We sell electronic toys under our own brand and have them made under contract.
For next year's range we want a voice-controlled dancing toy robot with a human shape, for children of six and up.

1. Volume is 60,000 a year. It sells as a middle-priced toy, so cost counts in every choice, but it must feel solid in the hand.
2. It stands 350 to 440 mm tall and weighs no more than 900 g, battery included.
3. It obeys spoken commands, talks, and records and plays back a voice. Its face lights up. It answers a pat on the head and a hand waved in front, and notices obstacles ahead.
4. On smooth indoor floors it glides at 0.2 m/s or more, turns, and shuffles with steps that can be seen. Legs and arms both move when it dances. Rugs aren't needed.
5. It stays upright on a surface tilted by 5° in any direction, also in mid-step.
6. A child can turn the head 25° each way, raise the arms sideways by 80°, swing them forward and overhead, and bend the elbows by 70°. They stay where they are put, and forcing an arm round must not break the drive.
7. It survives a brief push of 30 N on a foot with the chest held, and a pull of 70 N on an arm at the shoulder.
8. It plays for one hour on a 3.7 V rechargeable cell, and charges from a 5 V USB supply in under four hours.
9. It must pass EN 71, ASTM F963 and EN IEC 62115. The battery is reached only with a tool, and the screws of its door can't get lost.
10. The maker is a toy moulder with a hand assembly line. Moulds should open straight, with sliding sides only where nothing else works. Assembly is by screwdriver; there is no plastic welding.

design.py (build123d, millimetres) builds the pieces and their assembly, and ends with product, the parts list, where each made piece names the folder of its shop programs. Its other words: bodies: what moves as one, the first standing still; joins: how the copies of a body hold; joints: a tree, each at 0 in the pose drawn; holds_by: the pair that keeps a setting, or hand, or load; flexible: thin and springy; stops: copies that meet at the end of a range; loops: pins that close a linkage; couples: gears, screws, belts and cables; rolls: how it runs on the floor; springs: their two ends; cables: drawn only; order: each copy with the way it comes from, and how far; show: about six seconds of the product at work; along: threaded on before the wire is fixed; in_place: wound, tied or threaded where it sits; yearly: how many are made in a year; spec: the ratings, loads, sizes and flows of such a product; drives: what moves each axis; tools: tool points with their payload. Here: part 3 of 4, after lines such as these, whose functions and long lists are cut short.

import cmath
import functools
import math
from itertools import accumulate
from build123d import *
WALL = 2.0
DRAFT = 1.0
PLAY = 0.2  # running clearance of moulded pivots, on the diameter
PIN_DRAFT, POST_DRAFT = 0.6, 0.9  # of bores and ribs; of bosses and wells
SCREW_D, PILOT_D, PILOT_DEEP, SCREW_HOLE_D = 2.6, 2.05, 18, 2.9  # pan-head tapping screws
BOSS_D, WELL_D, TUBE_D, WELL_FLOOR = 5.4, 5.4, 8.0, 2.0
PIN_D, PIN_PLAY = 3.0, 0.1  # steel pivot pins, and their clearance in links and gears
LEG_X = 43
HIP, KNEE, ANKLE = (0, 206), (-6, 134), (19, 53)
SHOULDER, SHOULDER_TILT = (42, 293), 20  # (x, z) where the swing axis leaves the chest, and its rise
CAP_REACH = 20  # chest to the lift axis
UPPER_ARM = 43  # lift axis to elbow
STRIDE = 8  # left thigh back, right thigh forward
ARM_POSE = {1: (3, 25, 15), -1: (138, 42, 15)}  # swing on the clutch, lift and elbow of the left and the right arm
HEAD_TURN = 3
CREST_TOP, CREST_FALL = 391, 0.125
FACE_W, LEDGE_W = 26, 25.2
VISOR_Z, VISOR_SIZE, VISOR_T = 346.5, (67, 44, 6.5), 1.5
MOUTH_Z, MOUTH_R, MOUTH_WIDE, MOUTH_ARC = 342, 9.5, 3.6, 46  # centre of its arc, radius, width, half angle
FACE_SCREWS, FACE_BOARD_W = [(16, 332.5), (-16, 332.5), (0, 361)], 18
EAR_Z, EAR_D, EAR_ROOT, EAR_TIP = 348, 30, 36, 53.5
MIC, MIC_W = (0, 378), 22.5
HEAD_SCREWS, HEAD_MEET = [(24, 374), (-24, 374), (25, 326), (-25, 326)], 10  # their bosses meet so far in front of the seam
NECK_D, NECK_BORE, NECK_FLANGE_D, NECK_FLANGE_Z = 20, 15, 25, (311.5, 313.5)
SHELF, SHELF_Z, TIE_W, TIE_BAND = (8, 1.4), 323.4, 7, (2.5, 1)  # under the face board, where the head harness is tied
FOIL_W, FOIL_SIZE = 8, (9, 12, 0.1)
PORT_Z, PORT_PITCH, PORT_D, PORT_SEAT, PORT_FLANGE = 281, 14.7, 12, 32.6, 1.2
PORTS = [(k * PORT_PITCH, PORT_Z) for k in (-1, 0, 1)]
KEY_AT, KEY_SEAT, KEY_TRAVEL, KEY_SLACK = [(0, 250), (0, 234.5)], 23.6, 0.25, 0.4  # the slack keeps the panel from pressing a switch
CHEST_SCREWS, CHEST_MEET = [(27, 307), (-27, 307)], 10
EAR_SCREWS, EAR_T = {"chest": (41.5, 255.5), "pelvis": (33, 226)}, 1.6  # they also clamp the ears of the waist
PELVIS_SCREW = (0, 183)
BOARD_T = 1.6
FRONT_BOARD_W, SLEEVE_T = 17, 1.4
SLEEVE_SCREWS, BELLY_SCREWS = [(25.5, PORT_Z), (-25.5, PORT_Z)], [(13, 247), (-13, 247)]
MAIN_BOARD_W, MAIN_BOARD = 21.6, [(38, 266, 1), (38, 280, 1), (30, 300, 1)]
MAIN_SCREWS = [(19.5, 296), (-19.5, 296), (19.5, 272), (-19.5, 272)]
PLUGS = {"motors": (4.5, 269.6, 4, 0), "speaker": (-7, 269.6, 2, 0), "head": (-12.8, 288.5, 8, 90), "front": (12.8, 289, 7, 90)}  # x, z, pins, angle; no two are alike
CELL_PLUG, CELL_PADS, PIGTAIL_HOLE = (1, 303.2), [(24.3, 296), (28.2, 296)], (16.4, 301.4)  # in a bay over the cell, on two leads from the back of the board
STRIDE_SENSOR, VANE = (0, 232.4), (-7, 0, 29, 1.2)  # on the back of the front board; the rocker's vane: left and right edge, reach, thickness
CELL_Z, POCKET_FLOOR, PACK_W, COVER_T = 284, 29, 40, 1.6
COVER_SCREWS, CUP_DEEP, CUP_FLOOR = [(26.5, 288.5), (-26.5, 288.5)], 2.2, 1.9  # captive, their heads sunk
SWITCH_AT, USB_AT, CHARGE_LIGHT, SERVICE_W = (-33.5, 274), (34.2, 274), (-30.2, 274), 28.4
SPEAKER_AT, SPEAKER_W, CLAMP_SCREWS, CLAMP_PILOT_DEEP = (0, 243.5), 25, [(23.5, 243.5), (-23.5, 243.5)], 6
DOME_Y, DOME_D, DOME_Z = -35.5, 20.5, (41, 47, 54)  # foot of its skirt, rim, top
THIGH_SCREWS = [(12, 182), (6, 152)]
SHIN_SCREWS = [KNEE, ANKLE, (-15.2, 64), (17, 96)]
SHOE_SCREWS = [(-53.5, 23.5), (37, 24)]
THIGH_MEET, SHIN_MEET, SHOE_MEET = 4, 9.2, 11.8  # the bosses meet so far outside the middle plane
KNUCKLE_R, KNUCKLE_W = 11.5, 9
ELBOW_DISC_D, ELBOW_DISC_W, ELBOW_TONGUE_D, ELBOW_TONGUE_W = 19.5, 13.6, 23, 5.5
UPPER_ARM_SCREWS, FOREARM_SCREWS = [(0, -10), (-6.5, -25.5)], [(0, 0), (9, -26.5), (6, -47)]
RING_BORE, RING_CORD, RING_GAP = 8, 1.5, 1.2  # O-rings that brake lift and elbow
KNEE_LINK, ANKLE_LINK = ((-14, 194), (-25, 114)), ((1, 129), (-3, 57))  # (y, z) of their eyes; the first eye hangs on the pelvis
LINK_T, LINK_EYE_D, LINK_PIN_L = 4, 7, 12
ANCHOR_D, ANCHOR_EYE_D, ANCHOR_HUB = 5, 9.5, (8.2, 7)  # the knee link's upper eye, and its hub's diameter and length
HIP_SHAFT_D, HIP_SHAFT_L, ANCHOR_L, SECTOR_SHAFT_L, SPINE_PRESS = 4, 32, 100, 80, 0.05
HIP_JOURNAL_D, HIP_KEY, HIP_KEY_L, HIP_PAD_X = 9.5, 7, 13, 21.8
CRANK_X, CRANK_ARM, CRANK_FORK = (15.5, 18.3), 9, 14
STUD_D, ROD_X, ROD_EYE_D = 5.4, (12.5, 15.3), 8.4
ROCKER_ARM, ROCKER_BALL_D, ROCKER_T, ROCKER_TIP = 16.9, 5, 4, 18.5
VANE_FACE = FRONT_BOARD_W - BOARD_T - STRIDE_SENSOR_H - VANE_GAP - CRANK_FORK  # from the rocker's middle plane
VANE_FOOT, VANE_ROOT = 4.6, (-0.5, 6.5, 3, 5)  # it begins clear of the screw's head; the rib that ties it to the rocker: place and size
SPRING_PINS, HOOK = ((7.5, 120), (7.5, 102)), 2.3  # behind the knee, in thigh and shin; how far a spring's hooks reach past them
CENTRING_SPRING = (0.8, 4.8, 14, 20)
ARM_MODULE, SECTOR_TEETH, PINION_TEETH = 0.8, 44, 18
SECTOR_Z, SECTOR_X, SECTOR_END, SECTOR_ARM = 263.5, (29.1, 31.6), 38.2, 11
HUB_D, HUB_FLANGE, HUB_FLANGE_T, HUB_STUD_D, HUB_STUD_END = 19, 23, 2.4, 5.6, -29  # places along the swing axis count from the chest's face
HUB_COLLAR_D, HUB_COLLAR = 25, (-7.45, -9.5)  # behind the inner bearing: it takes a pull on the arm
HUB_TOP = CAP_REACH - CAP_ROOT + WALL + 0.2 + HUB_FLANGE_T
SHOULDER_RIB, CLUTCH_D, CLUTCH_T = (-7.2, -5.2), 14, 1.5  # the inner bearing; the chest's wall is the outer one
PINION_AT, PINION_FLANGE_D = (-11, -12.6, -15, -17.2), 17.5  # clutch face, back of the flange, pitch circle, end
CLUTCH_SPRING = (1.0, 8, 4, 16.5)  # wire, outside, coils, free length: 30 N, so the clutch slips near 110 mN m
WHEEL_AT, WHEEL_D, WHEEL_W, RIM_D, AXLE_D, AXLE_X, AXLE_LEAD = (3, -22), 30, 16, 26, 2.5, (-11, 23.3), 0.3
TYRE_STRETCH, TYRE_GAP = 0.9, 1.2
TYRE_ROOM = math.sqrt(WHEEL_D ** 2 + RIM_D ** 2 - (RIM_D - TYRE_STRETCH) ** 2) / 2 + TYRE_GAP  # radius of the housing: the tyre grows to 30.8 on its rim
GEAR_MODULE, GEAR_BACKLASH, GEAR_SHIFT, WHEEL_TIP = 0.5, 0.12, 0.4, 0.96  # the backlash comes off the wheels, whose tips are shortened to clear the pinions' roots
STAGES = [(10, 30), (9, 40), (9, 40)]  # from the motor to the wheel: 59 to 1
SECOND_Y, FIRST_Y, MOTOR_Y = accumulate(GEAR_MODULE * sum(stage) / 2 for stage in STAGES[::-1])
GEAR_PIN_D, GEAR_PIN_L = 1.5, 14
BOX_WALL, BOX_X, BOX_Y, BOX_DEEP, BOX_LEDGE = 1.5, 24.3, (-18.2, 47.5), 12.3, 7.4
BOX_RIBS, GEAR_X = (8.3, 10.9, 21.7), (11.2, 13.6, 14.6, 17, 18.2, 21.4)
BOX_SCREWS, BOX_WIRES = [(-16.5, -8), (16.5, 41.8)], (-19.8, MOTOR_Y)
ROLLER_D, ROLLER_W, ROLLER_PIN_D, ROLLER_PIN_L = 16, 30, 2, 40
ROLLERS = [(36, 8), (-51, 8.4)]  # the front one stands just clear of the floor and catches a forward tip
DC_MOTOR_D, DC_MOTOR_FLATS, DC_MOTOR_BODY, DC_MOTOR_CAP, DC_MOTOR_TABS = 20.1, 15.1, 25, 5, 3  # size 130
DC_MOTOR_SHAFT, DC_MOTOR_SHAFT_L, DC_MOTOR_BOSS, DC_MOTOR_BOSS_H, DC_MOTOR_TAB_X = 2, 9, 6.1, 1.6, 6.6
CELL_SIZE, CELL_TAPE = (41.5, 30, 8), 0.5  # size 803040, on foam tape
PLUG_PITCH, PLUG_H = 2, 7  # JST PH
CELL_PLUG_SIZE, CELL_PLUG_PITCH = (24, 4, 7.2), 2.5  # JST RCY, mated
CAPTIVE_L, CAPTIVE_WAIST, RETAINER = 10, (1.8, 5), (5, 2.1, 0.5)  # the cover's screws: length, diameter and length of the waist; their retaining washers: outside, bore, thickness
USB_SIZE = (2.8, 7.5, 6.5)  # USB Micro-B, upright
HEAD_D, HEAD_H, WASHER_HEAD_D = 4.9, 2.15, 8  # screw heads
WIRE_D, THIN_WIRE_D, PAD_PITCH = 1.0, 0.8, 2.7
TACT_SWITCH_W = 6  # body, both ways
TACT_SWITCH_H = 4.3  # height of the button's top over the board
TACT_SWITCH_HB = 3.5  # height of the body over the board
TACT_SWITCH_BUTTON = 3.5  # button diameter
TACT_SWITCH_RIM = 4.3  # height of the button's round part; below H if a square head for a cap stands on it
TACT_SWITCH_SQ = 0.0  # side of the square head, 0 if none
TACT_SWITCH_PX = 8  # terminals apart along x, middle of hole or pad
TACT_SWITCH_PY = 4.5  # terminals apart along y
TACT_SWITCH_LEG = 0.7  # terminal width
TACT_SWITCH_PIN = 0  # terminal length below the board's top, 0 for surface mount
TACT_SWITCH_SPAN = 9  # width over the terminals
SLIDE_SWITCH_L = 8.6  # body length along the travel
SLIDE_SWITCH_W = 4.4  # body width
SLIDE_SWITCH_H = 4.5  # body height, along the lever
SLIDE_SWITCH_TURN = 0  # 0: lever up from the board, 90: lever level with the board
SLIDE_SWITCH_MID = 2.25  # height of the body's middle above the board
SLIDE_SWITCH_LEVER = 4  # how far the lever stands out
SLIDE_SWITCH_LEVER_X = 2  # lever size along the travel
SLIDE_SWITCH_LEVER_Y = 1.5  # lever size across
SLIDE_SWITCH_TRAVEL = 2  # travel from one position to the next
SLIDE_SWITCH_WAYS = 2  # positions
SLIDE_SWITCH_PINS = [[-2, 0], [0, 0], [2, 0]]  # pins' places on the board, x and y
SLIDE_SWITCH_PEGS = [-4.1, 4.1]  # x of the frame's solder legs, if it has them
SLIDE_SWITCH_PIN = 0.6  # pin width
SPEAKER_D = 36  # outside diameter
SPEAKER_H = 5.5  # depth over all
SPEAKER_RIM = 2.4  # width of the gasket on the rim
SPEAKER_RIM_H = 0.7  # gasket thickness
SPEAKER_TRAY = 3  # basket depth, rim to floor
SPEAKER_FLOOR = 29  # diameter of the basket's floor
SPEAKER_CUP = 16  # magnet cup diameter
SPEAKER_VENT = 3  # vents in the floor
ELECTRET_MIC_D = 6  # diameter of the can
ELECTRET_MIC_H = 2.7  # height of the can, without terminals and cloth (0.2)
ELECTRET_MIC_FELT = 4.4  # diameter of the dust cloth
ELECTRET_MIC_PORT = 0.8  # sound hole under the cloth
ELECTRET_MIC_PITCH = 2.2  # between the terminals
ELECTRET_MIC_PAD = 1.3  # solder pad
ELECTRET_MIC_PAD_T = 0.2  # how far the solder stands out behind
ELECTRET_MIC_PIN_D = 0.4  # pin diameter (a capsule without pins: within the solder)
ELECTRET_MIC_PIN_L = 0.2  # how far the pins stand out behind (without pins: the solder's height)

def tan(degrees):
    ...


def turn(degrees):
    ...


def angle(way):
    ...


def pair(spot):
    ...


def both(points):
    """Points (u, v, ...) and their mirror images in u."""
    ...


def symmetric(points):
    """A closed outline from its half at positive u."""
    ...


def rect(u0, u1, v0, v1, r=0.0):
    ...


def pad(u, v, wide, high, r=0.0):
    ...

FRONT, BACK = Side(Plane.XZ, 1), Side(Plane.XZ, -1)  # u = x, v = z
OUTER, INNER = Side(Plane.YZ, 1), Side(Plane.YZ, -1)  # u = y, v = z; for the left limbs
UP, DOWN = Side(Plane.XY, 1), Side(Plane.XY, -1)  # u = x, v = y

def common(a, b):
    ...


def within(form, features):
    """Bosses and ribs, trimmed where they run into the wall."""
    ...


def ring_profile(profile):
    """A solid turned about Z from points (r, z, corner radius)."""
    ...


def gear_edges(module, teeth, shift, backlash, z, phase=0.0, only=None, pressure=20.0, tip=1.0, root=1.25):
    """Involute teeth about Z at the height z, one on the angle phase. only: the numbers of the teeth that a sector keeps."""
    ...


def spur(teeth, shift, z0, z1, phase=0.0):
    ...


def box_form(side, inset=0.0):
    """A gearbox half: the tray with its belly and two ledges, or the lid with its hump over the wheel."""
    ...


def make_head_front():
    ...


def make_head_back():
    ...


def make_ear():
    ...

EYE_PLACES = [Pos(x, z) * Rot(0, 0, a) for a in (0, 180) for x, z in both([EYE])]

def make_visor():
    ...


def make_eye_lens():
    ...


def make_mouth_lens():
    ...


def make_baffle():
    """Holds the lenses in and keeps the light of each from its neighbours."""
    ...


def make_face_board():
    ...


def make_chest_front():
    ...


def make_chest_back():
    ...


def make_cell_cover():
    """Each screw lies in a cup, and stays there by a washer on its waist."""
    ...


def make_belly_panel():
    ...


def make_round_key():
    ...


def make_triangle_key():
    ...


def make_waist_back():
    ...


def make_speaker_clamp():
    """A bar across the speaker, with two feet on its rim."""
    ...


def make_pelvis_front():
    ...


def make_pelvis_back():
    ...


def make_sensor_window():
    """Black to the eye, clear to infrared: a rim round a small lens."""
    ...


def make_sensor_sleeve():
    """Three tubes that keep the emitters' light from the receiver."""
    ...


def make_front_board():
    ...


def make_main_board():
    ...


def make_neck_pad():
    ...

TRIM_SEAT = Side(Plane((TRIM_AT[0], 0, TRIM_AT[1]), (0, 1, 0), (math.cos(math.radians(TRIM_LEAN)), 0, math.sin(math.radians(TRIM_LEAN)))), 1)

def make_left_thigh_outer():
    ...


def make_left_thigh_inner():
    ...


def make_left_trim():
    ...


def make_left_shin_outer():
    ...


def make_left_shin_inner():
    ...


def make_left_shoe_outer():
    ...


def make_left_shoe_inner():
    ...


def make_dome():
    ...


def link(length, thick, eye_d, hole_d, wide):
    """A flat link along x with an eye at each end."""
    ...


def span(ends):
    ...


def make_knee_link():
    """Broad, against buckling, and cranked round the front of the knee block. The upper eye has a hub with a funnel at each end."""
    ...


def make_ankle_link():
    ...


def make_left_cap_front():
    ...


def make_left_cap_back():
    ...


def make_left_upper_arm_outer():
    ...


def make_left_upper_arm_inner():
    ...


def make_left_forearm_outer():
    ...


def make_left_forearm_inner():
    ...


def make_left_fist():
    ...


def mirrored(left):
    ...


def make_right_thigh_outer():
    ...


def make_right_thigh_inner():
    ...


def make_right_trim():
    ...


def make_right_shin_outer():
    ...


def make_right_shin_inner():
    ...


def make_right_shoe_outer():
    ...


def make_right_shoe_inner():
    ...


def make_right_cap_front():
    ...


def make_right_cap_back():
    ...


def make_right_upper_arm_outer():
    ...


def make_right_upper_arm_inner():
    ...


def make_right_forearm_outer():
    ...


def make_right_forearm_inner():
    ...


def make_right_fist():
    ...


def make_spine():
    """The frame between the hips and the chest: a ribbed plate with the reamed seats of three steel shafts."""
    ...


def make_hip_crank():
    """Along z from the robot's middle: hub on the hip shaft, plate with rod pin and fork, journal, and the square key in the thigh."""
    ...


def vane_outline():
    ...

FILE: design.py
def make_rocker():
    """A see-saw whose two balls lie in the forks of the hip cranks. The edge of its vane crosses the stride sensor when the feet are level."""
    half, neck = ROCKER_T / 2, ROCKER_ARM - 2.4
    with BuildPart() as rocker:
        add(UP.prism(symmetric([(0, -5.6, 14), (neck, -2.1), (neck, 5.2, 2)]), -half, half, 0))
        for s in (1, -1):
            add(UP.barrel((s * (neck - 1), 0), (s * ROCKER_ARM, 0), ROCKER_T - 0.2))
            add(Solid.make_sphere(ROCKER_BALL_D / 2).moved(Pos(s * ROCKER_ARM, 0)))
        add([UP.prism(vane_outline(), VANE_FACE - VANE[3], VANE_FACE, 0), UP.prism(pad(*VANE_ROOT), VANE_FACE, 0, PIN_DRAFT)])
        add([side.prism(pad(0, 0, 8, 8), ROCKER_TIP, 22, 0) for side in (OUTER, INNER)], mode=Mode.SUBTRACT)  # flats that clear the pelvis
        Hole((STUD_D + PLAY) / 2)
    return rocker.part


ROD = ((HIP[0] + CRANK_ARM, HIP[1]), (SECTOR_ARM, SECTOR_Z))


def make_arm_rod():
    return link(span(ROD), ROD_X[1] - ROD_X[0], ROD_EYE_D, STUD_D + PLAY, 4.4)


def sector_hollow():
    return UP.post((SECTOR_ARM, 0), 2.8, 22, 50, -PIN_DRAFT)


@functools.cache
def make_left_sector():
    """Along z from the robot's middle: seven teeth toward +y, and a lever toward +x that reaches in to the rod."""
    x0, x1 = SECTOR_X
    teeth = gear_edges(ARM_MODULE, SECTOR_TEETH, 0, 0.16, x0, 90, range(-3, 4), root=1.4)
    corners = [teeth[-1] @ 1, Vector(-3, 1, x0), Vector(3, 1, x0), teeth[0] @ 0]
    pin = (SECTOR_ARM, 0)
    with BuildPart() as sector:
        add(Solid.extrude(Face(Wire([*teeth, *(Edge.make_line(a, b) for a, b in zip(corners, corners[1:]))])), (0, 0, x1 - x0)))
        add([UP.post((0, 0), 7.6, x1, CRANK_X[0]), UP.prism(rect(0, SECTOR_ARM, -1.2, 1.2), x1, CRANK_X[0], PIN_DRAFT), UP.post(pin, STUD_D + 0.05, CRANK_X[0], x1, -PIN_DRAFT), UP.post(pin, STUD_D, CRANK_X[0], ROD_X[0] - 0.2, 0)])
        add(UP.post((0, 0), 7, x1, SECTOR_END))
        add([*(UP.post((0, 0), PIN_D + PIN_PLAY, x1, end, -PIN_DRAFT) for end in (0, SECTOR_END + 1)), UP.pilot(pin, ROD_X[0] - 0.2, 11), sector_hollow()], mode=Mode.SUBTRACT)
        add(UP.lead_in((0, 0), PIN_D + 0.4, CRANK_X[0], 1, 0.6), mode=Mode.SUBTRACT)
    return sector.part


def make_right_sector():
    return mirrored(make_left_sector())


def hub_hollow():
    return UP.post((0, 0), HUB_D - 5, HUB_COLLAR[1] + 2.4, HUB_TOP + 1, -PIN_DRAFT)


def make_shoulder_hub():
    """Along the swing axis: a square flange in the cap, the journal in both walls of the chest, the collar behind them with the clutch face, and the spring's stud."""
    flange, (inside, face) = HUB_TOP - HUB_FLANGE_T, HUB_COLLAR
    with BuildPart() as hub:
        add(UP.prism(pad(0, 0, HUB_FLANGE, HUB_FLANGE, 3), flange, HUB_TOP, 0))
        add([UP.post((0, 0), HUB_D, flange, inside, 0), UP.post((0, 0), HUB_COLLAR_D, inside, face, 0), UP.post((0, 0), HUB_STUD_D, face, HUB_STUD_END, 0.5)])
        add([hub_hollow(), UP.pilot((0, 0), HUB_STUD_END)], mode=Mode.SUBTRACT)
    return hub.part


def pinion_bore():
    """It tapers as the hub's stud does."""
    return UP.post((0, 0), HUB_STUD_D + PIN_PLAY, HUB_COLLAR[1], PINION_AT[3] - 1, 0.5)


def make_shoulder_pinion():
    """Its teeth are conical, to mesh with a straight sector across the shoulder's tilt. The clutch has no stop, so it slips before a hand can strip them."""
    face, back, middle, end = PINION_AT
    slope = math.cos(math.radians(SHOULDER_TILT))
    pressure = math.degrees(math.atan(tan(20) * slope))
    rings = [Wire(gear_edges(ARM_MODULE, PINION_TEETH, (t - middle) * tan(SHOULDER_TILT) / ARM_MODULE, 0.2, t, 0, None, pressure, tip, 1.35)) for t, tip in ((back + 0.2, 0.25), (middle, 1.0), (end, 1.0))]
    with BuildPart() as pinion:
        add(UP.post((0, 0), PINION_FLANGE_D, face, back, 0))
        add(Solid.make_loft(rings, ruled=True))
        add(pinion_bore(), mode=Mode.SUBTRACT)
    return pinion.part


def tube(outer, inner, length):
    with BuildPart() as ring:
        with BuildSketch():
            Circle(outer / 2)
            Circle(inner / 2, mode=Mode.SUBTRACT)
        extrude(amount=length)
    return ring.part


def make_clutch_washer():
    return tube(CLUTCH_D, HUB_STUD_D + PLAY, CLUTCH_T)


def make_clutch_spring():
    wire, outer = CLUTCH_SPRING[:2]
    return tube(outer, outer - 2 * wire, PINION_AT[3] - HUB_STUD_END)


def make_cable_tie():
    """Drawn tight round the shelf and the wires on it, in the head's coordinates."""
    (wide, thick), loop = TIE_BAND, (SHELF[0] + 0.1, SHELF[1] + THIN_WIRE_D + 0.25)
    with BuildPart() as tie:
        with BuildSketch(Plane.XZ.offset(TIE_W)), Locations((0, SHELF_Z + THIN_WIRE_D / 2 + 0.08)):
            RectangleRounded(loop[0] + 2 * thick, loop[1] + 2 * thick, thick)
            with Locations((loop[0] / 2 + 2.2, 0)):
                RectangleRounded(4, 4.4, 0.5)  # its ratchet head
            Rectangle(*loop, mode=Mode.SUBTRACT)
        extrude(amount=wide)
    return tie.part


def centring_spring(s):
    """Its hooks lie in line."""
    (wire, outer, *_), (foot, head) = CENTRING_SPRING, centring_ends(s)
    length = (head - foot).length
    with BuildPart() as spring:
        add(tube(outer, outer - 2 * wire, length))
        add([OUTER.post((0, z), PIN_D + 0.05, -outer, outer, 0) for z in (HOOK, length - HOOK)], mode=Mode.SUBTRACT)
    return spring.part


def make_left_centring_spring():
    return centring_spring(1)


def make_right_centring_spring():
    return centring_spring(-1)


# ================================================================ the drive in each shoe
def motor_room(side):
    """The motor's can, as it lies across the gearbox."""
    return common(side.barrel((BOX_RIBS[0] - DC_MOTOR_BODY, MOTOR_Y), (BOX_RIBS[0] - 0.5, MOTOR_Y), DC_MOTOR_D + 0.1), side.prism(pad(0, MOTOR_Y, 60, 40), -12, DC_MOTOR_FLATS / 2 + 0.05, 0))


def box_half(side):
    near, far, outer = BOX_RIBS
    rear = near - DC_MOTOR_BODY - 0.25
    walls = [rect(near + 0.15, far - 0.1, -20, 50), rect(outer + 0.1, BOX_X + 1, -20, 37), rect(-near - BOX_WALL, -near - 0.15, -20, 20), pad(-6, MOTOR_Y + 2, 1.4, 30), rect(rear - 1.3, rear, MOTOR_Y - 5, MOTOR_Y + 5)]
    walls += [pad(BOX_SCREWS[1][0], BOX_Y[1] - 1.5, 6.6, 3.4)] if side is UP else []  # ties the well to the wall
    pin = (far + outer) / 2
    saddles = [side.barrel((AXLE_X[0], 0), (AXLE_X[1] + 0.1, 0), AXLE_D + PIN_PLAY), *(side.barrel((pin - GEAR_PIN_L / 2 - 0.05, y), (pin + GEAR_PIN_L / 2 + 0.05, y), GEAR_PIN_D + 0.04) for y in (FIRST_Y, SECOND_Y)),
               *(side.barrel((a, MOTOR_Y), (b, MOTOR_Y), DC_MOTOR_BOSS + 0.1) for a, b in ((near - 1, far + 0.2), (rear - 2, rear + 1)))]
    with BuildPart() as half:
        add(box_form(side))
        add(box_form(side, BOX_WALL), mode=Mode.SUBTRACT)
        add(side.below(), mode=Mode.SUBTRACT)
        add(within(box_form(side, BOX_WALL / 2), [*map(side.rib, walls), *(side.boss(p) if side is DOWN else side.tube(p) for p in BOX_SCREWS)]))
        add([motor_room(side), *saddles], mode=Mode.SUBTRACT)
    return half.part


def wheel_window():
    front, back = (math.sqrt(TYRE_ROOM ** 2 - (deep - BOX_WALL) ** 2) for deep in (BOX_LEDGE, BOX_DEEP))
    return DOWN.prism(rect(-BOX_RIBS[0], BOX_RIBS[0], -front, back), 3, BOX_DEEP + 1, PIN_DRAFT)


def make_gearbox_tray():
    with BuildPart() as tray:
        add(box_half(DOWN))
        add(wheel_window(), mode=Mode.SUBTRACT)
    return tray.part


def make_gearbox_lid():
    with BuildPart() as lid:
        add(box_half(UP))
        add([*(UP.well(p) for p in BOX_SCREWS), UP.prism(pad(*BOX_WIRES, 3.2, 17, 1.2), 9, 20, -DRAFT)], mode=Mode.SUBTRACT)
    return lid.part


def gear_bore(d, start=0.0):
    return UP.post((0, 0), d, start, BOX_X, 0)


def make_motor_pinion():
    with BuildPart() as pinion:
        add(spur(STAGES[0][0], GEAR_SHIFT, GEAR_X[0], GEAR_X[2] - 0.2, 180))
        add(gear_bore(DC_MOTOR_SHAFT - 0.06), mode=Mode.SUBTRACT)
    return pinion.part


def make_first_gear():
    with BuildPart() as gear:
        add(spur(STAGES[0][1], -GEAR_SHIFT, GEAR_X[0], GEAR_X[1], 180 / STAGES[0][1]))
        add(spur(STAGES[1][0], GEAR_SHIFT, GEAR_X[1], GEAR_X[3] + 0.6, 180))
        add(UP.post((0, 0), 3.4, GEAR_X[3], GEAR_X[5]))
        add(gear_bore(GEAR_PIN_D + PIN_PLAY), mode=Mode.SUBTRACT)
    return gear.part


def make_second_gear():
    with BuildPart() as gear:
        add(spur(STAGES[1][1], -GEAR_SHIFT, GEAR_X[2], GEAR_X[3], 180 / STAGES[1][1]))
        add(spur(STAGES[2][0], GEAR_SHIFT, GEAR_X[3], GEAR_X[5], 180))
        add(UP.post((0, 0), 4, GEAR_X[2] + 0.5, GEAR_X[0]))
        add(gear_bore(GEAR_PIN_D + PIN_PLAY), mode=Mode.SUBTRACT)
    return gear.part


def make_axle_gear():
    with BuildPart() as gear:
        add(spur(STAGES[2][1], -GEAR_SHIFT, GEAR_X[4], GEAR_X[5] - 0.5, 180 / STAGES[2][1]))
        add(UP.post((0, 0), 6.5, GEAR_X[4], GEAR_X[5], 0))
        add(gear_bore(AXLE_D - 0.08), mode=Mode.SUBTRACT)
    return gear.part


def make_axle():
    with BuildPart() as axle:
        add(UP.post((0, 0), AXLE_D, *AXLE_X, 0))
        chamfer(axle.edges().filter_by(GeomType.CIRCLE), AXLE_LEAD)
    return axle.part


def drum(outer, bore, wide, hub, grip):
    """A rim and a hub on a middle web, parted in the middle. The bore is straight for grip to each side."""
    r, half, lean = outer / 2, wide / 2, tan(PIN_DRAFT) * wide / 2
    upper = [(r, 0), (r - lean, half), (r - 1.5, half), (r - 1.5 - lean, 0.9), (hub / 2 + lean, 0.9), (hub / 2, half), (bore / 2 + tan(PIN_DRAFT) * (half - grip), half), (bore / 2, grip)]
    with BuildPart() as wheel:
        add(ring_profile([*upper, *((a, -z) for a, z in upper[:0:-1])]))
    return wheel.part


def make_wheel():
    return drum(RIM_D, AXLE_D - 0.08, WHEEL_W, 5.6, 6)


def make_roller():
    return drum(ROLLER_D, ROLLER_PIN_D + PLAY, ROLLER_W, 5, 2.8)


def make_tyre():
    with BuildPart() as tyre:
        add(UP.post((0, 0), WHEEL_D, 0.4 - WHEEL_W / 2, WHEEL_W / 2 - 0.4, 0))
        chamfer(tyre.edges().filter_by(GeomType.CIRCLE), 0.5)
        Hole((RIM_D - TYRE_STRETCH) / 2)
        with PolarLocations(WHEEL_D / 2 + 0.1, 24, 7.5):  # tread
            Cylinder(0.6, WHEEL_W, mode=Mode.SUBTRACT)
    return tyre.part


# ================================================================ bought parts
def tapping_screw(length, washer=False, captive=False):
    r, head, (waist, long) = SCREW_D / 2, HEAD_D / 2, CAPTIVE_WAIST
    shank = [(r - 0.4, -length), (r, 0.6 - length), (r, -long - 0.4), (waist / 2, -long), (waist / 2, 0)] if captive else [(0.25, -length), (r, 2.08 - length), (r, 0)]
    rim = [(WASHER_HEAD_D / 2, 0), (WASHER_HEAD_D / 2, 0.6), (head, 0.6)] if washer else [(head, 0)]
    with BuildPart() as screw:
        add(ring_profile([(0, -length), *shank, *rim, (head, 1.25), (head - 0.8, HEAD_H), (0, HEAD_H)]))
        with Locations((0, 0, HEAD_H)):  # cross recess
            Box(2.6, 0.6, 2.2, mode=Mode.SUBTRACT)
            Box(0.6, 2.6, 2.2, mode=Mode.SUBTRACT)
    return screw.part


def steel_pin(d, length):
    with BuildPart() as pin:
        Cylinder(d / 2, length, align=(Align.CENTER, Align.CENTER, Align.MIN))
        chamfer(pin.edges().filter_by(GeomType.CIRCLE), d / 10)
    return pin.part


def make_o_ring():
    with BuildPart() as ring:
        Torus((RING_BORE + RING_CORD) / 2, RING_CORD / 2)
    return ring.part


def make_motor():
    with BuildPart() as motor:
        for top, length, less in ((0, DC_MOTOR_BODY - DC_MOTOR_CAP, 0), (DC_MOTOR_CAP - DC_MOTOR_BODY, DC_MOTOR_CAP, 1)):  # steel can, plastic end cap
            with BuildSketch(Plane.XY.offset(top)):
                Circle((DC_MOTOR_D - less) / 2)
                Rectangle(DC_MOTOR_D + 1, DC_MOTOR_FLATS - less, mode=Mode.INTERSECT)
            extrude(amount=-length)
        fillet(motor.faces().sort_by(Axis.Z)[-1].edges(), 0.9)
        add([UP.post((0, 0), DC_MOTOR_BOSS, 0, DC_MOTOR_BOSS_H, 0), UP.post((0, 0), DC_MOTOR_BOSS, -DC_MOTOR_BODY, -DC_MOTOR_BODY - DC_MOTOR_TABS / 2, 0)])
        add([UP.prism(pad(s * DC_MOTOR_TAB_X, 0, 0.4, 2), -DC_MOTOR_BODY, -DC_MOTOR_BODY - DC_MOTOR_TABS, 0) for s in (1, -1)])
        Cylinder(DC_MOTOR_SHAFT / 2 + 0.02, 2 * DC_MOTOR_BOSS_H + 2, mode=Mode.SUBTRACT)
    return motor.part


def make_motor_shaft():
    with BuildPart() as shaft:
        add(UP.post((0, 0), DC_MOTOR_SHAFT, -DC_MOTOR_BOSS_H - 0.9, DC_MOTOR_SHAFT_L, 0))
        chamfer(shaft.edges().group_by(Axis.Z)[-1], 0.2)
    return shaft.part


def make_capacitor():
    """A ceramic disc whose leads lie across the motor's terminals."""
    with BuildPart() as capacitor:
        add(ring_profile([(0, 0), (2, 0, 0.6), (2, -1.8, 0.6), (0, -1.8)]))
        add(UP.prism(pad(0, 0, 2 * DC_MOTOR_TAB_X + 1, 0.5), 0, -0.5, 0))
    return capacitor.part


def block(size, r=0.0):
    with BuildPart() as part:
        add(UP.prism(pad(0, 0, *size[:2], r), 0, size[2], 0))
    return part.part


def make_cell():
    long, wide, thick = CELL_SIZE
    with BuildPart() as cell:
        add(OUTER.prism(rect(-wide / 2, wide / 2, CELL_TAPE, CELL_TAPE + thick, 1.8), -long / 2, long / 2 - 4.5, 0))
        add(OUTER.prism(pad(0, CELL_TAPE + thick / 2, wide - 1.5, 3.6, 0.5), long / 2 - 4.5, long / 2, 0))  # protection board
        add(UP.prism(pad(-2, 0, 30, 22), 0, CELL_TAPE, 0))  # foam tape
    return cell.part


def make_plug(pins):
    """A JST PH socket with its keyed plug in it."""
    long = PLUG_PITCH * (pins - 1)
    with BuildPart() as plug:
        add(UP.prism(pad(0, 0, long + 3.9, 4.5), 0, PLUG_H - 1, 0))
        add(UP.prism(pad(0, 0, long + 3, 3.2), PLUG_H - 1, PLUG_H, 0))
        add(UP.prism(pad(0, -2.2, long - 0.6, 0.8), 2, PLUG_H, 0), mode=Mode.SUBTRACT)  # key
    return plug.part


def make_cell_plug():
    """A mated pair of JST RCY housings, on edge, with a grip on each."""
    long, thick, high = CELL_PLUG_SIZE
    with BuildPart() as plug:
        add(block(CELL_PLUG_SIZE, 0.4))
        add([UP.prism(pad(s * (long / 2 - 2.5), 0, 2, thick + 1), high - 0.6, high + 1, 0) for s in (1, -1)], mode=Mode.SUBTRACT)
    return plug.part


def make_usb_socket():
    thick, wide, high = USB_SIZE
    with BuildPart() as socket:
        add(block(USB_SIZE, 0.7))
        add(UP.prism(pad(0, 0, 1.9, 6.9, 0.5), high - 3.6, high + 1, 0), mode=Mode.SUBTRACT)  # USB Micro-B mouth
        add(UP.prism(pad(0.3, 0, 0.6, 5), high - 3.7, high - 0.6, 0))
    return socket.part

def make_tact_switch_body():
    side, pin = TACT_SWITCH_W / 2, TACT_SWITCH_PX / 2
    leg = [(side - 0.3, 1), (side - 0.3, 1.3), (side + 0.7, 1.3), (side + 0.7, 0.3), (TACT_SWITCH_SPAN / 2, 0.3), (TACT_SWITCH_SPAN / 2, 0), (side + 0.4, 0), (side + 0.4, 1)]
    if TACT_SWITCH_PIN:  # kinked, so that it holds in the board until it is soldered
        leg = [(side - 0.3, 1), (side - 0.3, 1.3), (pin + 0.15, 1.3), (pin + 0.15, 0), (TACT_SWITCH_SPAN / 2, -1), (pin + 0.15, -2), (pin + 0.1, -TACT_SWITCH_PIN),
               (pin - 0.1, -TACT_SWITCH_PIN), (pin - 0.15, -2), (TACT_SWITCH_SPAN / 2 - 0.3, -1), (pin - 0.15, 0), (pin - 0.15, 1)]
    with BuildPart() as body:
        with Locations((0, 0, (TACT_SWITCH_HB - 0.4) / 2)):
            Box(TACT_SWITCH_W, TACT_SWITCH_W, TACT_SWITCH_HB - 0.4)
        with Locations((0, 0, TACT_SWITCH_HB - 0.2)):
            Box(TACT_SWITCH_W - 0.3, TACT_SWITCH_W - 0.3, 0.4)  # the steel cover
        with Locations(*[(s * 0.38 * TACT_SWITCH_W, t * 0.38 * TACT_SWITCH_W, TACT_SWITCH_HB + 0.1) for s in (-1, 1) for t in (-1, 1)]):
            Cylinder(0.07 * TACT_SWITCH_W, 0.2)  # the pegs that rivet it on
        with Locations((0, 0, TACT_SWITCH_HB)):
            Cylinder(TACT_SWITCH_BUTTON / 2 + 0.1, 2.6, mode=Mode.SUBTRACT)
        for y in (-TACT_SWITCH_PY / 2, TACT_SWITCH_PY / 2):
            with BuildSketch(Plane.XZ.offset(y)):
                with BuildLine():
                    Polyline(*leg, close=True)
                make_face()
                mirror(about=Plane.YZ)
            extrude(amount=TACT_SWITCH_LEG / 2, both=True)
    return body.part


def make_tact_switch_button():
    with BuildPart() as button:
        with Locations((0, 0, TACT_SWITCH_HB - 0.8)):
            Cylinder(TACT_SWITCH_BUTTON / 2, TACT_SWITCH_RIM - TACT_SWITCH_HB + 0.8, align=(Align.CENTER, Align.CENTER, Align.MIN))
        chamfer(button.faces().sort_by(Axis.Z)[-1].edges(), 0.15)
        if TACT_SWITCH_SQ:
            with Locations((0, 0, (TACT_SWITCH_RIM + TACT_SWITCH_H) / 2)):
                Box(TACT_SWITCH_SQ, TACT_SWITCH_SQ, TACT_SWITCH_H - TACT_SWITCH_RIM)  # a cap presses onto it
    return button.part


def make_slide_switch_body():
    run = SLIDE_SWITCH_TRAVEL * (SLIDE_SWITCH_WAYS - 1)
    with BuildPart() as body:
        with Locations(Location((0, 0, SLIDE_SWITCH_MID), (SLIDE_SWITCH_TURN, 0, 0))):
            Box(SLIDE_SWITCH_L - 0.4, SLIDE_SWITCH_W - 0.4, SLIDE_SWITCH_H)  # base
            with Locations((0, 0, 0.4)):
                Box(SLIDE_SWITCH_L, SLIDE_SWITCH_W, SLIDE_SWITCH_H - 0.8)  # steel frame folded round it
            with Locations((0, 0, SLIDE_SWITCH_H / 2)):
                Box(SLIDE_SWITCH_LEVER_X + run + 0.2, SLIDE_SWITCH_LEVER_Y + 0.2, 2, mode=Mode.SUBTRACT)
        with Locations(*[(x, y, -1.2) for x, y in SLIDE_SWITCH_PINS]):
            Box(SLIDE_SWITCH_PIN, 0.4, 4)
        for x in SLIDE_SWITCH_PEGS:
            with Locations((x, 0, -1)):
                Box(0.3, 1.1, 4)
    return body.part


def make_slide_switch_lever():
    with BuildPart() as lever:  # drawn at the -x end of its travel
        with Locations(Location((-SLIDE_SWITCH_TRAVEL * (SLIDE_SWITCH_WAYS - 1) / 2, 0, SLIDE_SWITCH_MID), (SLIDE_SWITCH_TURN, 0, 0))):
            with Locations((0, 0, SLIDE_SWITCH_H / 2 - 0.95)):
                Box(SLIDE_SWITCH_LEVER_X, SLIDE_SWITCH_LEVER_Y, SLIDE_SWITCH_LEVER + 0.95, align=(Align.CENTER, Align.CENTER, Align.MIN))
    return lever.part


def make_speaker_basket():
    a, b, g = SPEAKER_D / 2 - SPEAKER_RIM - 0.8, SPEAKER_FLOOR / 2, -SPEAKER_RIM_H
    with BuildPart() as basket:
        with BuildSketch(Plane.XZ):  # 0.5 mm sheet, pressed to a tray with a flat rim
            with BuildLine():
                Polyline((0, -SPEAKER_TRAY), (b, -SPEAKER_TRAY), (a, g), (SPEAKER_D / 2, g), (SPEAKER_D / 2, g - 0.5), (a + 0.5, g - 0.5), (b + 0.4, -SPEAKER_TRAY - 0.5), (0, -SPEAKER_TRAY - 0.5), close=True)
            make_face()
        revolve(axis=Axis.Z)
        with PolarLocations((SPEAKER_CUP + SPEAKER_FLOOR) / 4, 6):
            Cylinder(SPEAKER_VENT / 2, 100, mode=Mode.SUBTRACT)
        with Locations((0, 0, -SPEAKER_H)):
            Cylinder(SPEAKER_CUP / 2, SPEAKER_H - SPEAKER_TRAY, align=(Align.CENTER, Align.CENTER, Align.MIN))  # the magnet in its cup
        fillet(basket.edges().group_by(Axis.Z)[0], 0.5)
    return basket.part


def make_speaker_cone():
    a, g, c = SPEAKER_D / 2 - SPEAKER_RIM, -SPEAKER_RIM_H, SPEAKER_CUP * 0.36
    roll, low = 0.07 * SPEAKER_D, -SPEAKER_TRAY + 0.6
    with BuildPart() as cone:
        with BuildSketch(Plane.XZ):  # rim, roll, cone and dome: one curve drawn twice, 0.25 mm apart
            with BuildLine():
                for up in (0, 0.25):
                    Line((a - 0.02, g + up), (a - 0.8, g + up))
                    ThreePointArc((a - 0.8, g + up), (a - 0.8 - roll / 2, g + up + 0.1 * roll), (a - 0.8 - roll, g + up))
                    Line((a - 0.8 - roll, g + up), (c, low + up))
                    ThreePointArc((c, low + up), (c / 2, low + up + 0.19 * c), (0, low + up + 0.25 * c))
                Line((a - 0.02, g), (a - 0.02, g + 0.25))
                Line((0, low + 0.25 * c), (0, low + 0.25 * c + 0.25))
            make_face()
        revolve(axis=Axis.Z)
    return cone.part


def make_speaker_gasket():
    with BuildPart() as gasket:
        Cylinder(SPEAKER_D / 2, SPEAKER_RIM_H, align=(Align.CENTER, Align.CENTER, Align.MAX))
        Cylinder(SPEAKER_D / 2 - SPEAKER_RIM, SPEAKER_RIM_H, align=(Align.CENTER, Align.CENTER, Align.MAX), mode=Mode.SUBTRACT)
    return gasket.part


def make_speaker_terminals():
    wide = (SPEAKER_FLOOR - SPEAKER_CUP) / 2 - 0.6
    with BuildPart() as terminals:
        with Locations((0, -(SPEAKER_FLOOR + SPEAKER_CUP) / 4, -SPEAKER_TRAY - 0.5)):
            Box(SPEAKER_CUP * 0.38, wide, 0.6, align=(Align.CENTER, Align.CENTER, Align.MAX))
        with Locations((-SPEAKER_CUP * 0.1, -(SPEAKER_FLOOR + SPEAKER_CUP) / 4, -SPEAKER_TRAY - 1.1), (SPEAKER_CUP * 0.1, -(SPEAKER_FLOOR + SPEAKER_CUP) / 4, -SPEAKER_TRAY - 1.1)):
            Cylinder(min(wide, SPEAKER_CUP * 0.2) * 0.4, 0.2, align=(Align.CENTER, Align.CENTER, Align.MAX))  # solder
    return terminals.part


def make_electret_mic_can():
    with BuildPart() as can:
        Cylinder(ELECTRET_MIC_D / 2, ELECTRET_MIC_H, align=(Align.CENTER, Align.CENTER, Align.MIN))
        fillet(can.edges().group_by(Axis.Z)[-1], 0.25)
        fillet(can.edges().group_by(Axis.Z)[0], 0.15)  # the edge is rolled over the board
        Cylinder(ELECTRET_MIC_D / 2 - 0.6, 0.2, align=(Align.CENTER, Align.CENTER, Align.MIN), mode=Mode.SUBTRACT)
        with Locations((0, 0, 0.2)):
            Cylinder(ELECTRET_MIC_D / 2 - 0.2, ELECTRET_MIC_H - 0.4, align=(Align.CENTER, Align.CENTER, Align.MIN), mode=Mode.SUBTRACT)
        with Locations((0, 0, ELECTRET_MIC_H)):
            Cylinder(ELECTRET_MIC_PORT / 2, 1, mode=Mode.SUBTRACT)
    return can.part


def make_electret_mic_cloth():
    with BuildPart() as cloth:
        with Locations((0, 0, ELECTRET_MIC_H)):
            Cylinder(ELECTRET_MIC_FELT / 2, 0.2, align=(Align.CENTER, Align.CENTER, Align.MIN))
    return cloth.part


def make_electret_mic_board():
    with BuildPart() as board:
        with Locations((0, 0, 0.2)):
            Cylinder(ELECTRET_MIC_D / 2 - 0.2, 0.4, align=(Align.CENTER, Align.CENTER, Align.MIN))
    return board.part


def make_electret_mic_terminals():
    with BuildPart() as terminals:
        with Locations((-ELECTRET_MIC_PITCH / 2, 0, 0.2), (ELECTRET_MIC_PITCH / 2, 0, 0.2)):
            Cylinder(ELECTRET_MIC_PAD / 2, ELECTRET_MIC_PAD_T + 0.2, align=(Align.CENTER, Align.CENTER, Align.MAX))
            Cylinder(ELECTRET_MIC_PIN_D / 2, ELECTRET_MIC_PIN_L + 0.2, align=(Align.CENTER, Align.CENTER, Align.MAX))
        with Locations((ELECTRET_MIC_PITCH / 2, 0, 0.2)):  # the track that joins ground to the can
            Box(ELECTRET_MIC_D / 2 - 0.6 - ELECTRET_MIC_PITCH / 2, ELECTRET_MIC_PAD / 2, 0.05, align=(Align.MIN, Align.CENTER, Align.MAX))
    return terminals.part


SIDES = {1: "left", -1: "right"}


def meet(p, r, q, s, near):
    """The point r from p and s from q that lies by near."""
    d = abs(q - p)
    along = (r * r - s * s + d * d) / (2 * d)
    return min((p + (q - p) / d * complex(along, way * math.sqrt(r * r - along * along)) for way in (1, -1)), key=lambda z: abs(z - near))


def linkage(hip):
    """Angles of shin, shoe and sector for an angle of the thigh, the eyes of the three links, and the ankle; points are y + iz."""
    h, k, a, pivot = complex(*HIP), complex(*KNEE), complex(*ANKLE), complex(0, SECTOR_Z)
    (p, q), (c, d), (e, f) = ([complex(*eye) for eye in ends] for ends in (KNEE_LINK, ANKLE_LINK, ROD))
    knee, c1, e1 = (h + (point - h) * turn(hip) for point in (k, c, e))
    q1 = meet(knee, abs(q - k), p, abs(q - p), knee + q - k)
    ankle = knee + (a - k) * (q1 - knee) / (q - k)
    d1, f1 = meet(ankle, abs(d - a), c1, abs(d - c), ankle + d - a), meet(pivot, abs(f - pivot), e1, abs(f - e), f)
    return dict(hip=hip, shin=angle((q1 - knee) / (q - k)), shoe=angle((d1 - ankle) / (d - a)), sector=angle((f1 - pivot) / (f - pivot)), ankle=ankle, eyes=[(p, q1), (c1, d1), (e1, f1)])


STANCE = {s: linkage(s * STRIDE) for s in SIDES}
TORSO = Pos(0, 0, ANKLE[1] - STANCE[1]["ankle"].imag)
HEAD = TORSO * Rot(0, 0, HEAD_TURN)
ARM_RATIO = SECTOR_TEETH / PINION_TEETH
ROCKER = TORSO * Location(Plane.XZ) * Pos(0, HIP[1], CRANK_FORK) * Rot(0, 0, -math.degrees(math.asin(CRANK_FORK * tan(STRIDE) / ROCKER_ARM)))
ALONG_X = Location(Plane.YZ)  # turns a piece's z into the robot's x


def hinged(spot, degrees):
    return Pos(0, *spot) * Rot(degrees, 0, 0) * Pos(0, -spot[0], -spot[1])


def frames(s):
    """Where the links of one side lie."""
    at, (swing, lift, elbow) = STANCE[s], ARM_POSE[s]
    f = {"thigh": TORSO * Pos(s * LEG_X, 0, 0) * hinged(HIP, at["hip"])}
    f["shin"] = f["thigh"] * hinged(KNEE, at["shin"] - at["hip"])
    f["shoe"] = f["shin"] * hinged(ANKLE, at["shoe"] - at["shin"])
    f["gearbox"] = f["shoe"] * Pos(s * WHEEL_AT[0], WHEEL_AT[1], WHEEL_D / 2)
    f["motor"] = f["gearbox"] * Pos(BOX_RIBS[0], MOTOR_Y, 0) * ALONG_X
    f["crank"] = TORSO * Pos(0, *HIP) * Rot(at["hip"], 0, 0) * Location(Plane((0, 0, 0), (0, 1, 0), (s, 0, 0)))
    f["sector"] = TORSO * Pos(0, 0, SECTOR_Z) * Rot(at["sector"], 0, 0) * Location(Plane((0, 0, 0), (0, s, 0), (s, 0, 0)))
    for name, x, (a, b) in zip(("knee link", "ankle link", "rod"), (LEG_X, LEG_X, sum(ROD_X) / 2), at["eyes"]):
        f[name] = TORSO * Pos(s * x, *pair(a)) * Rot(angle(b - a), 0, 0) * ALONG_X
    drive = TORSO * Pos(s * SHOULDER[0], 0, SHOULDER[1]) * Rot(0, -s * SHOULDER_TILT, 0) * Rot(-ARM_RATIO * at["sector"], 0, 0)
    outward = Location(Plane((0, 0, 0), (0, 0, -1), (s, 0, 0)))
    f["pinion"] = drive * Rot(-180 / PINION_TEETH, 0, 0) * outward
    f["hub"] = drive * Rot(-swing, 0, 0) * outward
    f["cap"] = drive * Rot(-swing, 0, 0) * Pos(s * CAP_REACH, 0, 0)
    f["upper arm"] = f["cap"] * Rot(0, -s * lift, 0)
    f["forearm"] = f["upper arm"] * Pos(0, 0, -UPPER_ARM) * Rot(-elbow, 0, 0)
    return f


F = {s: frames(s) for s in SIDES}
INWARD = {1: INNER, -1: OUTER}  # the side of a limb from which its screws go in


def point(frame, *xyz):
    return (frame * Pos(*xyz)).position


def way(frame, *xyz):
    return point(frame, *xyz) - frame.position


def centring_ends(s):
    """A spring reaches from its pin in the shin up to its pin in the thigh."""
    head, foot = (point(F[s][link], 0, *spot) for link, spot in zip(("thigh", "shin"), SPRING_PINS))
    reach = (head - foot).normalized() * HOOK
    return foot - reach, head + reach


def centring_place(s):
    foot, head = centring_ends(s)
    return Location(Plane(foot, (1, 0, 0), head - foot))


def on_board(side, spot, w):
    return TORSO * side.seat(spot, w)


def trim_place(s):
    seat = TRIM_SEAT.plane
    return F[s]["thigh"] * Location(Plane((s * seat.origin.X, 0, seat.origin.Z), (0, s, 0), (s * seat.z_dir.X, 0, seat.z_dir.Z)))


FOIL = HEAD * Pos(0, FOIL_W, CREST_TOP - CREST_FALL * FOIL_W) * Rot(180 - math.degrees(math.atan(CREST_FALL)), 0, 0) * Pos(0, 0, WALL + 0.05)
SPEAKER, SWITCH = on_board(BACK, SPEAKER_AT, SPEAKER_W), on_board(BACK, SWITCH_AT, MAIN_BOARD_W) * Rot(0, 0, 90)
CELL = on_board(BACK, (0, CELL_Z), POCKET_FLOOR) * Rot(0, 0, 180)
CAPSULE = HEAD * FRONT.seat(MIC, MIC_W - ELECTRET_MIC_H)
PLUG_AT = {name: on_board(FRONT, p[:2], BOARD_T - MAIN_BOARD_W) * Rot(0, 0, p[3]) for name, p in PLUGS.items()} | {"cell": on_board(BACK, CELL_PLUG, POCKET_FLOOR)}

# every screw, by its kind and by what it closes
SCREWS = {
    "Screw": {
        "head": [HEAD * BACK.seat(p, WELL_FLOOR - HEAD_MEET) for p in HEAD_SCREWS],
        "face": [HEAD * BACK.seat(p, BOARD_T - FACE_BOARD_W) for p in FACE_SCREWS],
        "torso": [*(on_board(BACK, p, WELL_FLOOR - CHEST_MEET) for p in CHEST_SCREWS), on_board(BACK, PELVIS_SCREW, WELL_FLOOR)],
        "front board": [on_board(BACK, p, BOARD_T - FRONT_BOARD_W) for p in BELLY_SCREWS],
        **{f"{name} {link}": [F[s][link] * INWARD[s].seat(p, WELL_FLOOR - offset) for p in spots] for s, name in SIDES.items()
           for link, spots, offset in (("thigh", THIGH_SCREWS, THIGH_MEET), ("shin", SHIN_SCREWS, SHIN_MEET), ("shoe", SHOE_SCREWS, SHOE_MEET),
                                       ("upper arm", UPPER_ARM_SCREWS, 0), ("forearm", FOREARM_SCREWS, 0))},
        **{f"{name} crank": [F[s]["crank"] * UP.seat((0, 0), HIP_PAD_X + HIP_KEY_L + WELL_FLOOR)] for s, name in SIDES.items()},
        **{f"{name} gearbox": [F[s]["gearbox"] * UP.seat(p, WELL_FLOOR) for p in BOX_SCREWS] for s, name in SIDES.items()},
        **{f"{name} cap": [F[s]["cap"] * BACK.seat((0, 0), WELL_FLOOR)] for s, name in SIDES.items()},
    },
    "Long screw": {"torso": [on_board(BACK, p, EAR_T + WELL_FLOOR) for p in both(EAR_SCREWS.values())], "front board": [on_board(BACK, p, BOARD_T - FRONT_BOARD_W) for p in SLEEVE_SCREWS]},
    "Short screw": {"main board": [on_board(FRONT, p, BOARD_T - MAIN_BOARD_W) for p in MAIN_SCREWS], "speaker": [on_board(FRONT, p, SPEAKER_H + 1.6 - SPEAKER_W) for p in CLAMP_SCREWS]},
    "Captive screw": {"cover": [on_board(BACK, p, PACK_W - CUP_DEEP) for p in COVER_SCREWS]},
    "Washer screw": {
        "rocker": [on_board(BACK, (0, HIP[1]), 0.2 + ROCKER_T / 2 - CRANK_FORK)],
        **{f"{name} rod foot": [F[s]["crank"] * DOWN.seat((CRANK_ARM, 0), 0.2 - ROD_X[0])] for s, name in SIDES.items()},
        **{f"{name} rod head": [F[s]["sector"] * DOWN.seat((s * SECTOR_ARM, 0), 0.2 - ROD_X[0])] for s, name in SIDES.items()},
        **{f"{name} clutch": [F[s]["hub"] * DOWN.seat((0, 0), -HUB_STUD_END)] for s, name in SIDES.items()},
    },
}


def screw_places(kind):
    return [place for places in SCREWS[kind].values() for place in places]


def screws(*groups):
    """The names of the screws that close these."""
    return [f"{kind}-{k}" for kind, sets in SCREWS.items() for k, group in enumerate((g for g, places in sets.items() for _ in places), 1) if group in groups]


if __name__ == "__main__":
    L, R, sides = F[1], F[-1], list(F.values())
    screw, long_screw, short_screw, washer_screw = tapping_screw(8), tapping_screw(12), tapping_screw(7), tapping_screw(6, washer=True)
    captive_screw, retainer = tapping_screw(CAPTIVE_L, captive=True), tube(*RETAINER)
    ear, eye_lens, window, dome, o_ring = make_ear(), make_eye_lens(), make_sensor_window(), make_dome(), make_o_ring()
    crank, rod, knee_link, ankle_link = make_hip_crank(), make_arm_rod(), make_knee_link(), make_ankle_link()
    hub, pinion, washer, spring = make_shoulder_hub(), make_shoulder_pinion(), make_clutch_washer(), make_clutch_spring()
    tray, lid, motor, motor_shaft, capacitor = make_gearbox_tray(), make_gearbox_lid(), make_motor(), make_motor_shaft(), make_capacitor()
    motor_pinion, first_gear, second_gear, axle_gear = make_motor_pinion(), make_first_gear(), make_second_gear(), make_axle_gear()
    axle, wheel, tyre, roller = make_axle(), make_wheel(), make_tyre(), make_roller()
    link_pin, gear_pin, roller_pin = steel_pin(PIN_D, LINK_PIN_L), steel_pin(GEAR_PIN_D, GEAR_PIN_L), steel_pin(ROLLER_PIN_D, ROLLER_PIN_L)
    tact, plunger = make_tact_switch_body(), make_tact_switch_button()
    face = HEAD * Location(Plane.XZ) * Pos(0, 0, LEDGE_W)
    assembly = Compound(children=[
        TORSO * make_chest_front(),  # Chest front-1
        TORSO * make_chest_back(),  # Chest back-1
        TORSO * make_belly_panel(),  # Belly panel-1
        TORSO * make_waist_back(),  # Waist back-1
        TORSO * make_pelvis_front(),  # Pelvis front-1
        TORSO * make_pelvis_back(),  # Pelvis back-1
        TORSO * make_round_key(),  # Round key-1
        TORSO * make_triangle_key(),  # Triangle key-1
        *[on_board(FRONT, p, PORT_SEAT) * window for p in PORTS],  # Sensor window
        on_board(FRONT, (0, PORT_Z), FRONT_BOARD_W) * make_sensor_sleeve(),  # Sensor sleeve-1
        on_board(FRONT, (0, PORT_Z), FRONT_BOARD_W - BOARD_T) * make_front_board(),  # Front board-1
        *[on_board(FRONT, p, FRONT_BOARD_W) * tact for p in KEY_AT],  # Key switch
        *[on_board(FRONT, p, FRONT_BOARD_W) * plunger for p in KEY_AT],  # Key plunger
        on_board(FRONT, (0, CELL_Z), -MAIN_BOARD_W) * make_main_board(),  # Main board-1
        PLUG_AT["speaker"] * make_plug(PLUGS["speaker"][2]),  # Two-pin plug-1
        PLUG_AT["motors"] * make_plug(PLUGS["motors"][2]),  # Four-pin plug-1
        PLUG_AT["front"] * make_plug(PLUGS["front"][2]),  # Seven-pin plug-1
        PLUG_AT["head"] * make_plug(PLUGS["head"][2]),  # Eight-pin plug-1
        PLUG_AT["cell"] * make_cell_plug(),  # Cell plug-1
        SWITCH * make_slide_switch_body(),  # Power switch-1
        SWITCH * make_slide_switch_lever(),  # Power lever-1
        on_board(BACK, USB_AT, MAIN_BOARD_W) * make_usb_socket(),  # Charging socket-1
        CELL * make_cell(),  # Cell-1
        TORSO * make_cell_cover(),  # Cell cover-1
        SPEAKER * make_speaker_basket(),  # Speaker-1
        SPEAKER * make_speaker_cone(),  # Speaker cone-1
        SPEAKER * make_speaker_gasket(),  # Speaker gasket-1
        SPEAKER * make_speaker_terminals(),  # Speaker terminals-1
        on_board(BACK, SPEAKER_AT, SPEAKER_W - SPEAKER_H) * make_speaker_clamp(),  # Speaker clamp-1
        on_board(FRONT, (0, sum(NECK_FLANGE_Z) / 2 - 0.5), NECK_FLANGE_D / 2 - 0.5) * make_neck_pad(),  # Neck pad-1
        TORSO * make_spine(),  # Spine-1
        TORSO * Pos(-HIP_SHAFT_L / 2, *HIP) * ALONG_X * steel_pin(HIP_SHAFT_D, HIP_SHAFT_L),  # Hip shaft-1
        TORSO * Pos(-ANCHOR_L / 2, *KNEE_LINK[0]) * ALONG_X * steel_pin(ANCHOR_D, ANCHOR_L),  # Anchor rod-1
        TORSO * Pos(-SECTOR_SHAFT_L / 2, 0, SECTOR_Z) * ALONG_X * steel_pin(PIN_D, SECTOR_SHAFT_L),  # Sector shaft-1
        ROCKER * make_rocker(),  # Rocker-1
        centring_place(1) * make_left_centring_spring(),  # Left centring spring-1
        centring_place(-1) * make_right_centring_spring(),  # Right centring spring-1
        HEAD * make_head_front(),  # Head front-1
        HEAD * make_head_back(),  # Head back-1
        *[HEAD * side.seat((0, EAR_Z), EAR_ROOT) * ear for side in (OUTER, INNER)],  # Ear
        HEAD * make_visor(),  # Visor-1
        *[face * place * eye_lens for place in EYE_PLACES[:2]],  # Upper eye lens
        *[face * place * eye_lens for place in EYE_PLACES[2:]],  # Lower eye lens
        face * Pos(0, MOUTH_Z) * make_mouth_lens(),  # Mouth lens-1
        HEAD * make_baffle(),  # Light baffle-1
        HEAD * FRONT.seat((0, VISOR_Z), FACE_BOARD_W - BOARD_T) * make_face_board(),  # Face board-1
        CAPSULE * make_electret_mic_can(),  # Microphone-1
        CAPSULE * make_electret_mic_cloth(),  # Microphone cloth-1
        CAPSULE * make_electret_mic_board(),  # Microphone board-1
        CAPSULE * make_electret_mic_terminals(),  # Microphone terminals-1
        FOIL * block(FOIL_SIZE),  # Touch foil-1
        HEAD * make_cable_tie(),  # Cable tie-1
        L["thigh"] * make_left_thigh_outer(),  # Left thigh outer-1
        L["thigh"] * make_left_thigh_inner(),  # Left thigh inner-1
        trim_place(1) * make_left_trim(),  # Left trim-1
        L["shin"] * make_left_shin_outer(),  # Left shin outer-1
        L["shin"] * make_left_shin_inner(),  # Left shin inner-1
        L["shoe"] * make_left_shoe_outer(),  # Left shoe outer-1
        L["shoe"] * make_left_shoe_inner(),  # Left shoe inner-1
        L["sector"] * make_left_sector(),  # Left sector-1
        L["cap"] * make_left_cap_front(),  # Left cap front-1
        L["cap"] * make_left_cap_back(),  # Left cap back-1
        L["upper arm"] * make_left_upper_arm_outer(),  # Left upper arm outer-1
        L["upper arm"] * make_left_upper_arm_inner(),  # Left upper arm inner-1
        L["forearm"] * make_left_forearm_outer(),  # Left forearm outer-1
        L["forearm"] * make_left_forearm_inner(),  # Left forearm inner-1
        L["forearm"] * make_left_fist(),  # Left fist-1
        R["thigh"] * make_right_thigh_outer(),  # Right thigh outer-1
        R["thigh"] * make_right_thigh_inner(),  # Right thigh inner-1
        trim_place(-1) * make_right_trim(),  # Right trim-1
        R["shin"] * make_right_shin_outer(),  # Right shin outer-1
        R["shin"] * make_right_shin_inner(),  # Right shin inner-1
        R["shoe"] * make_right_shoe_outer(),  # Right shoe outer-1
        R["shoe"] * make_right_shoe_inner(),  # Right shoe inner-1
        R["sector"] * make_right_sector(),  # Right sector-1
        R["cap"] * make_right_cap_front(),  # Right cap front-1
        R["cap"] * make_right_cap_back(),  # Right cap back-1
        R["upper arm"] * make_right_upper_arm_outer(),  # Right upper arm outer-1
        R["upper arm"] * make_right_upper_arm_inner(),  # Right upper arm inner-1
        R["forearm"] * make_right_forearm_outer(),  # Right forearm outer-1
        R["forearm"] * make_right_forearm_inner(),  # Right forearm inner-1
        R["forearm"] * make_right_fist(),  # Right fist-1
        *[f["crank"] * crank for f in sides],  # Hip crank
        *[f["rod"] * rod for f in sides],  # Arm rod
        *[f["knee link"] * knee_link for f in sides],  # Knee link
        *[f["ankle link"] * ankle_link for f in sides],  # Ankle link
        *[f[link] * OUTER.seat(p, -LINK_PIN_L / 2) * link_pin for f in sides for link, p in (("thigh", ANKLE_LINK[0]), ("shin", KNEE_LINK[1]), ("shoe", ANKLE_LINK[1]))],  # Link pin
        *[f[link] * OUTER.seat(p, -LINK_PIN_L / 2) * link_pin for f in sides for link, p in zip(("thigh", "shin"), SPRING_PINS)],  # Spring pin
        *[f["hub"] * hub for f in sides],  # Shoulder hub
        *[f["pinion"] * pinion for f in sides],  # Shoulder pinion
        *[f["hub"] * Pos(0, 0, PINION_AT[0]) * washer for f in sides],  # Clutch washer
        *[f["hub"] * Pos(0, 0, HUB_STUD_END) * spring for f in sides],  # Clutch spring
        *[f["cap"] * BACK.seat((0, 0), KNUCKLE_W + RING_GAP / 2) * o_ring for f in sides],  # Lift ring
        *[F[s]["forearm"] * INWARD[s].seat((0, 0), ELBOW_TONGUE_W + RING_GAP / 2) * o_ring for s in SIDES],  # Elbow ring
        *[f["shoe"] * Pos(0, DOME_Y, DOME_Z[0]) * dome for f in sides],  # Instep dome
        *[f["gearbox"] * tray for f in sides],  # Gearbox tray
        *[f["gearbox"] * lid for f in sides],  # Gearbox lid
        *[f["motor"] * motor for f in sides],  # Motor
        *[f["motor"] * motor_shaft for f in sides],  # Motor shaft
        *[f["motor"] * Pos(0, 0, -DC_MOTOR_BODY - DC_MOTOR_TABS) * capacitor for f in sides],  # Motor capacitor
        *[f["gearbox"] * OUTER.seat((MOTOR_Y, 0), 0) * motor_pinion for f in sides],  # Motor pinion
        *[f["gearbox"] * OUTER.seat((FIRST_Y, 0), 0) * first_gear for f in sides],  # First gear
        *[f["gearbox"] * OUTER.seat((SECOND_Y, 0), 0) * second_gear for f in sides],  # Second gear
        *[f["gearbox"] * OUTER.seat((y, 0), (sum(BOX_RIBS[1:]) - GEAR_PIN_L) / 2) * gear_pin for f in sides for y in (FIRST_Y, SECOND_Y)],  # Gear pin
        *[f["gearbox"] * ALONG_X * axle_gear for f in sides],  # Axle gear
        *[f["gearbox"] * ALONG_X * axle for f in sides],  # Axle
        *[f["gearbox"] * ALONG_X * wheel for f in sides],  # Wheel
        *[f["gearbox"] * ALONG_X * tyre for f in sides],  # Tyre
        *[F[s]["shoe"] * OUTER.seat(p, s * WHEEL_AT[0]) * roller for s in SIDES for p in ROLLERS],  # Roller
        *[F[s]["shoe"] * OUTER.seat(p, s * WHEEL_AT[0] - ROLLER_PIN_L / 2) * roller_pin for s in SIDES for p in ROLLERS],  # Roller pin
        *[place * screw for place in screw_places("Screw")],  # Screw
        *[place * long_screw for place in screw_places("Long screw")],  # Long screw
        *[place * short_screw for place in screw_places("Short screw")],  # Short screw
        *[place * captive_screw for place in screw_places("Captive screw")],  # Captive screw
        *[place * Pos(0, 0, -CUP_FLOOR) * retainer for place in screw_places("Captive screw")],  # Retaining washer
        *[place * washer_screw for place in screw_places("Washer screw")],  # Washer screw
    ])


# ================================================================ the product
WHITE, BLUE, DARK, BLACK = "white plastic", "#1c94d4 plastic", "#333336 plastic", "black plastic"
POM, X, Y, Z = "acetal (POM)", Vector(1, 0, 0), Vector(0, 1, 0), Vector(0, 0, 1)
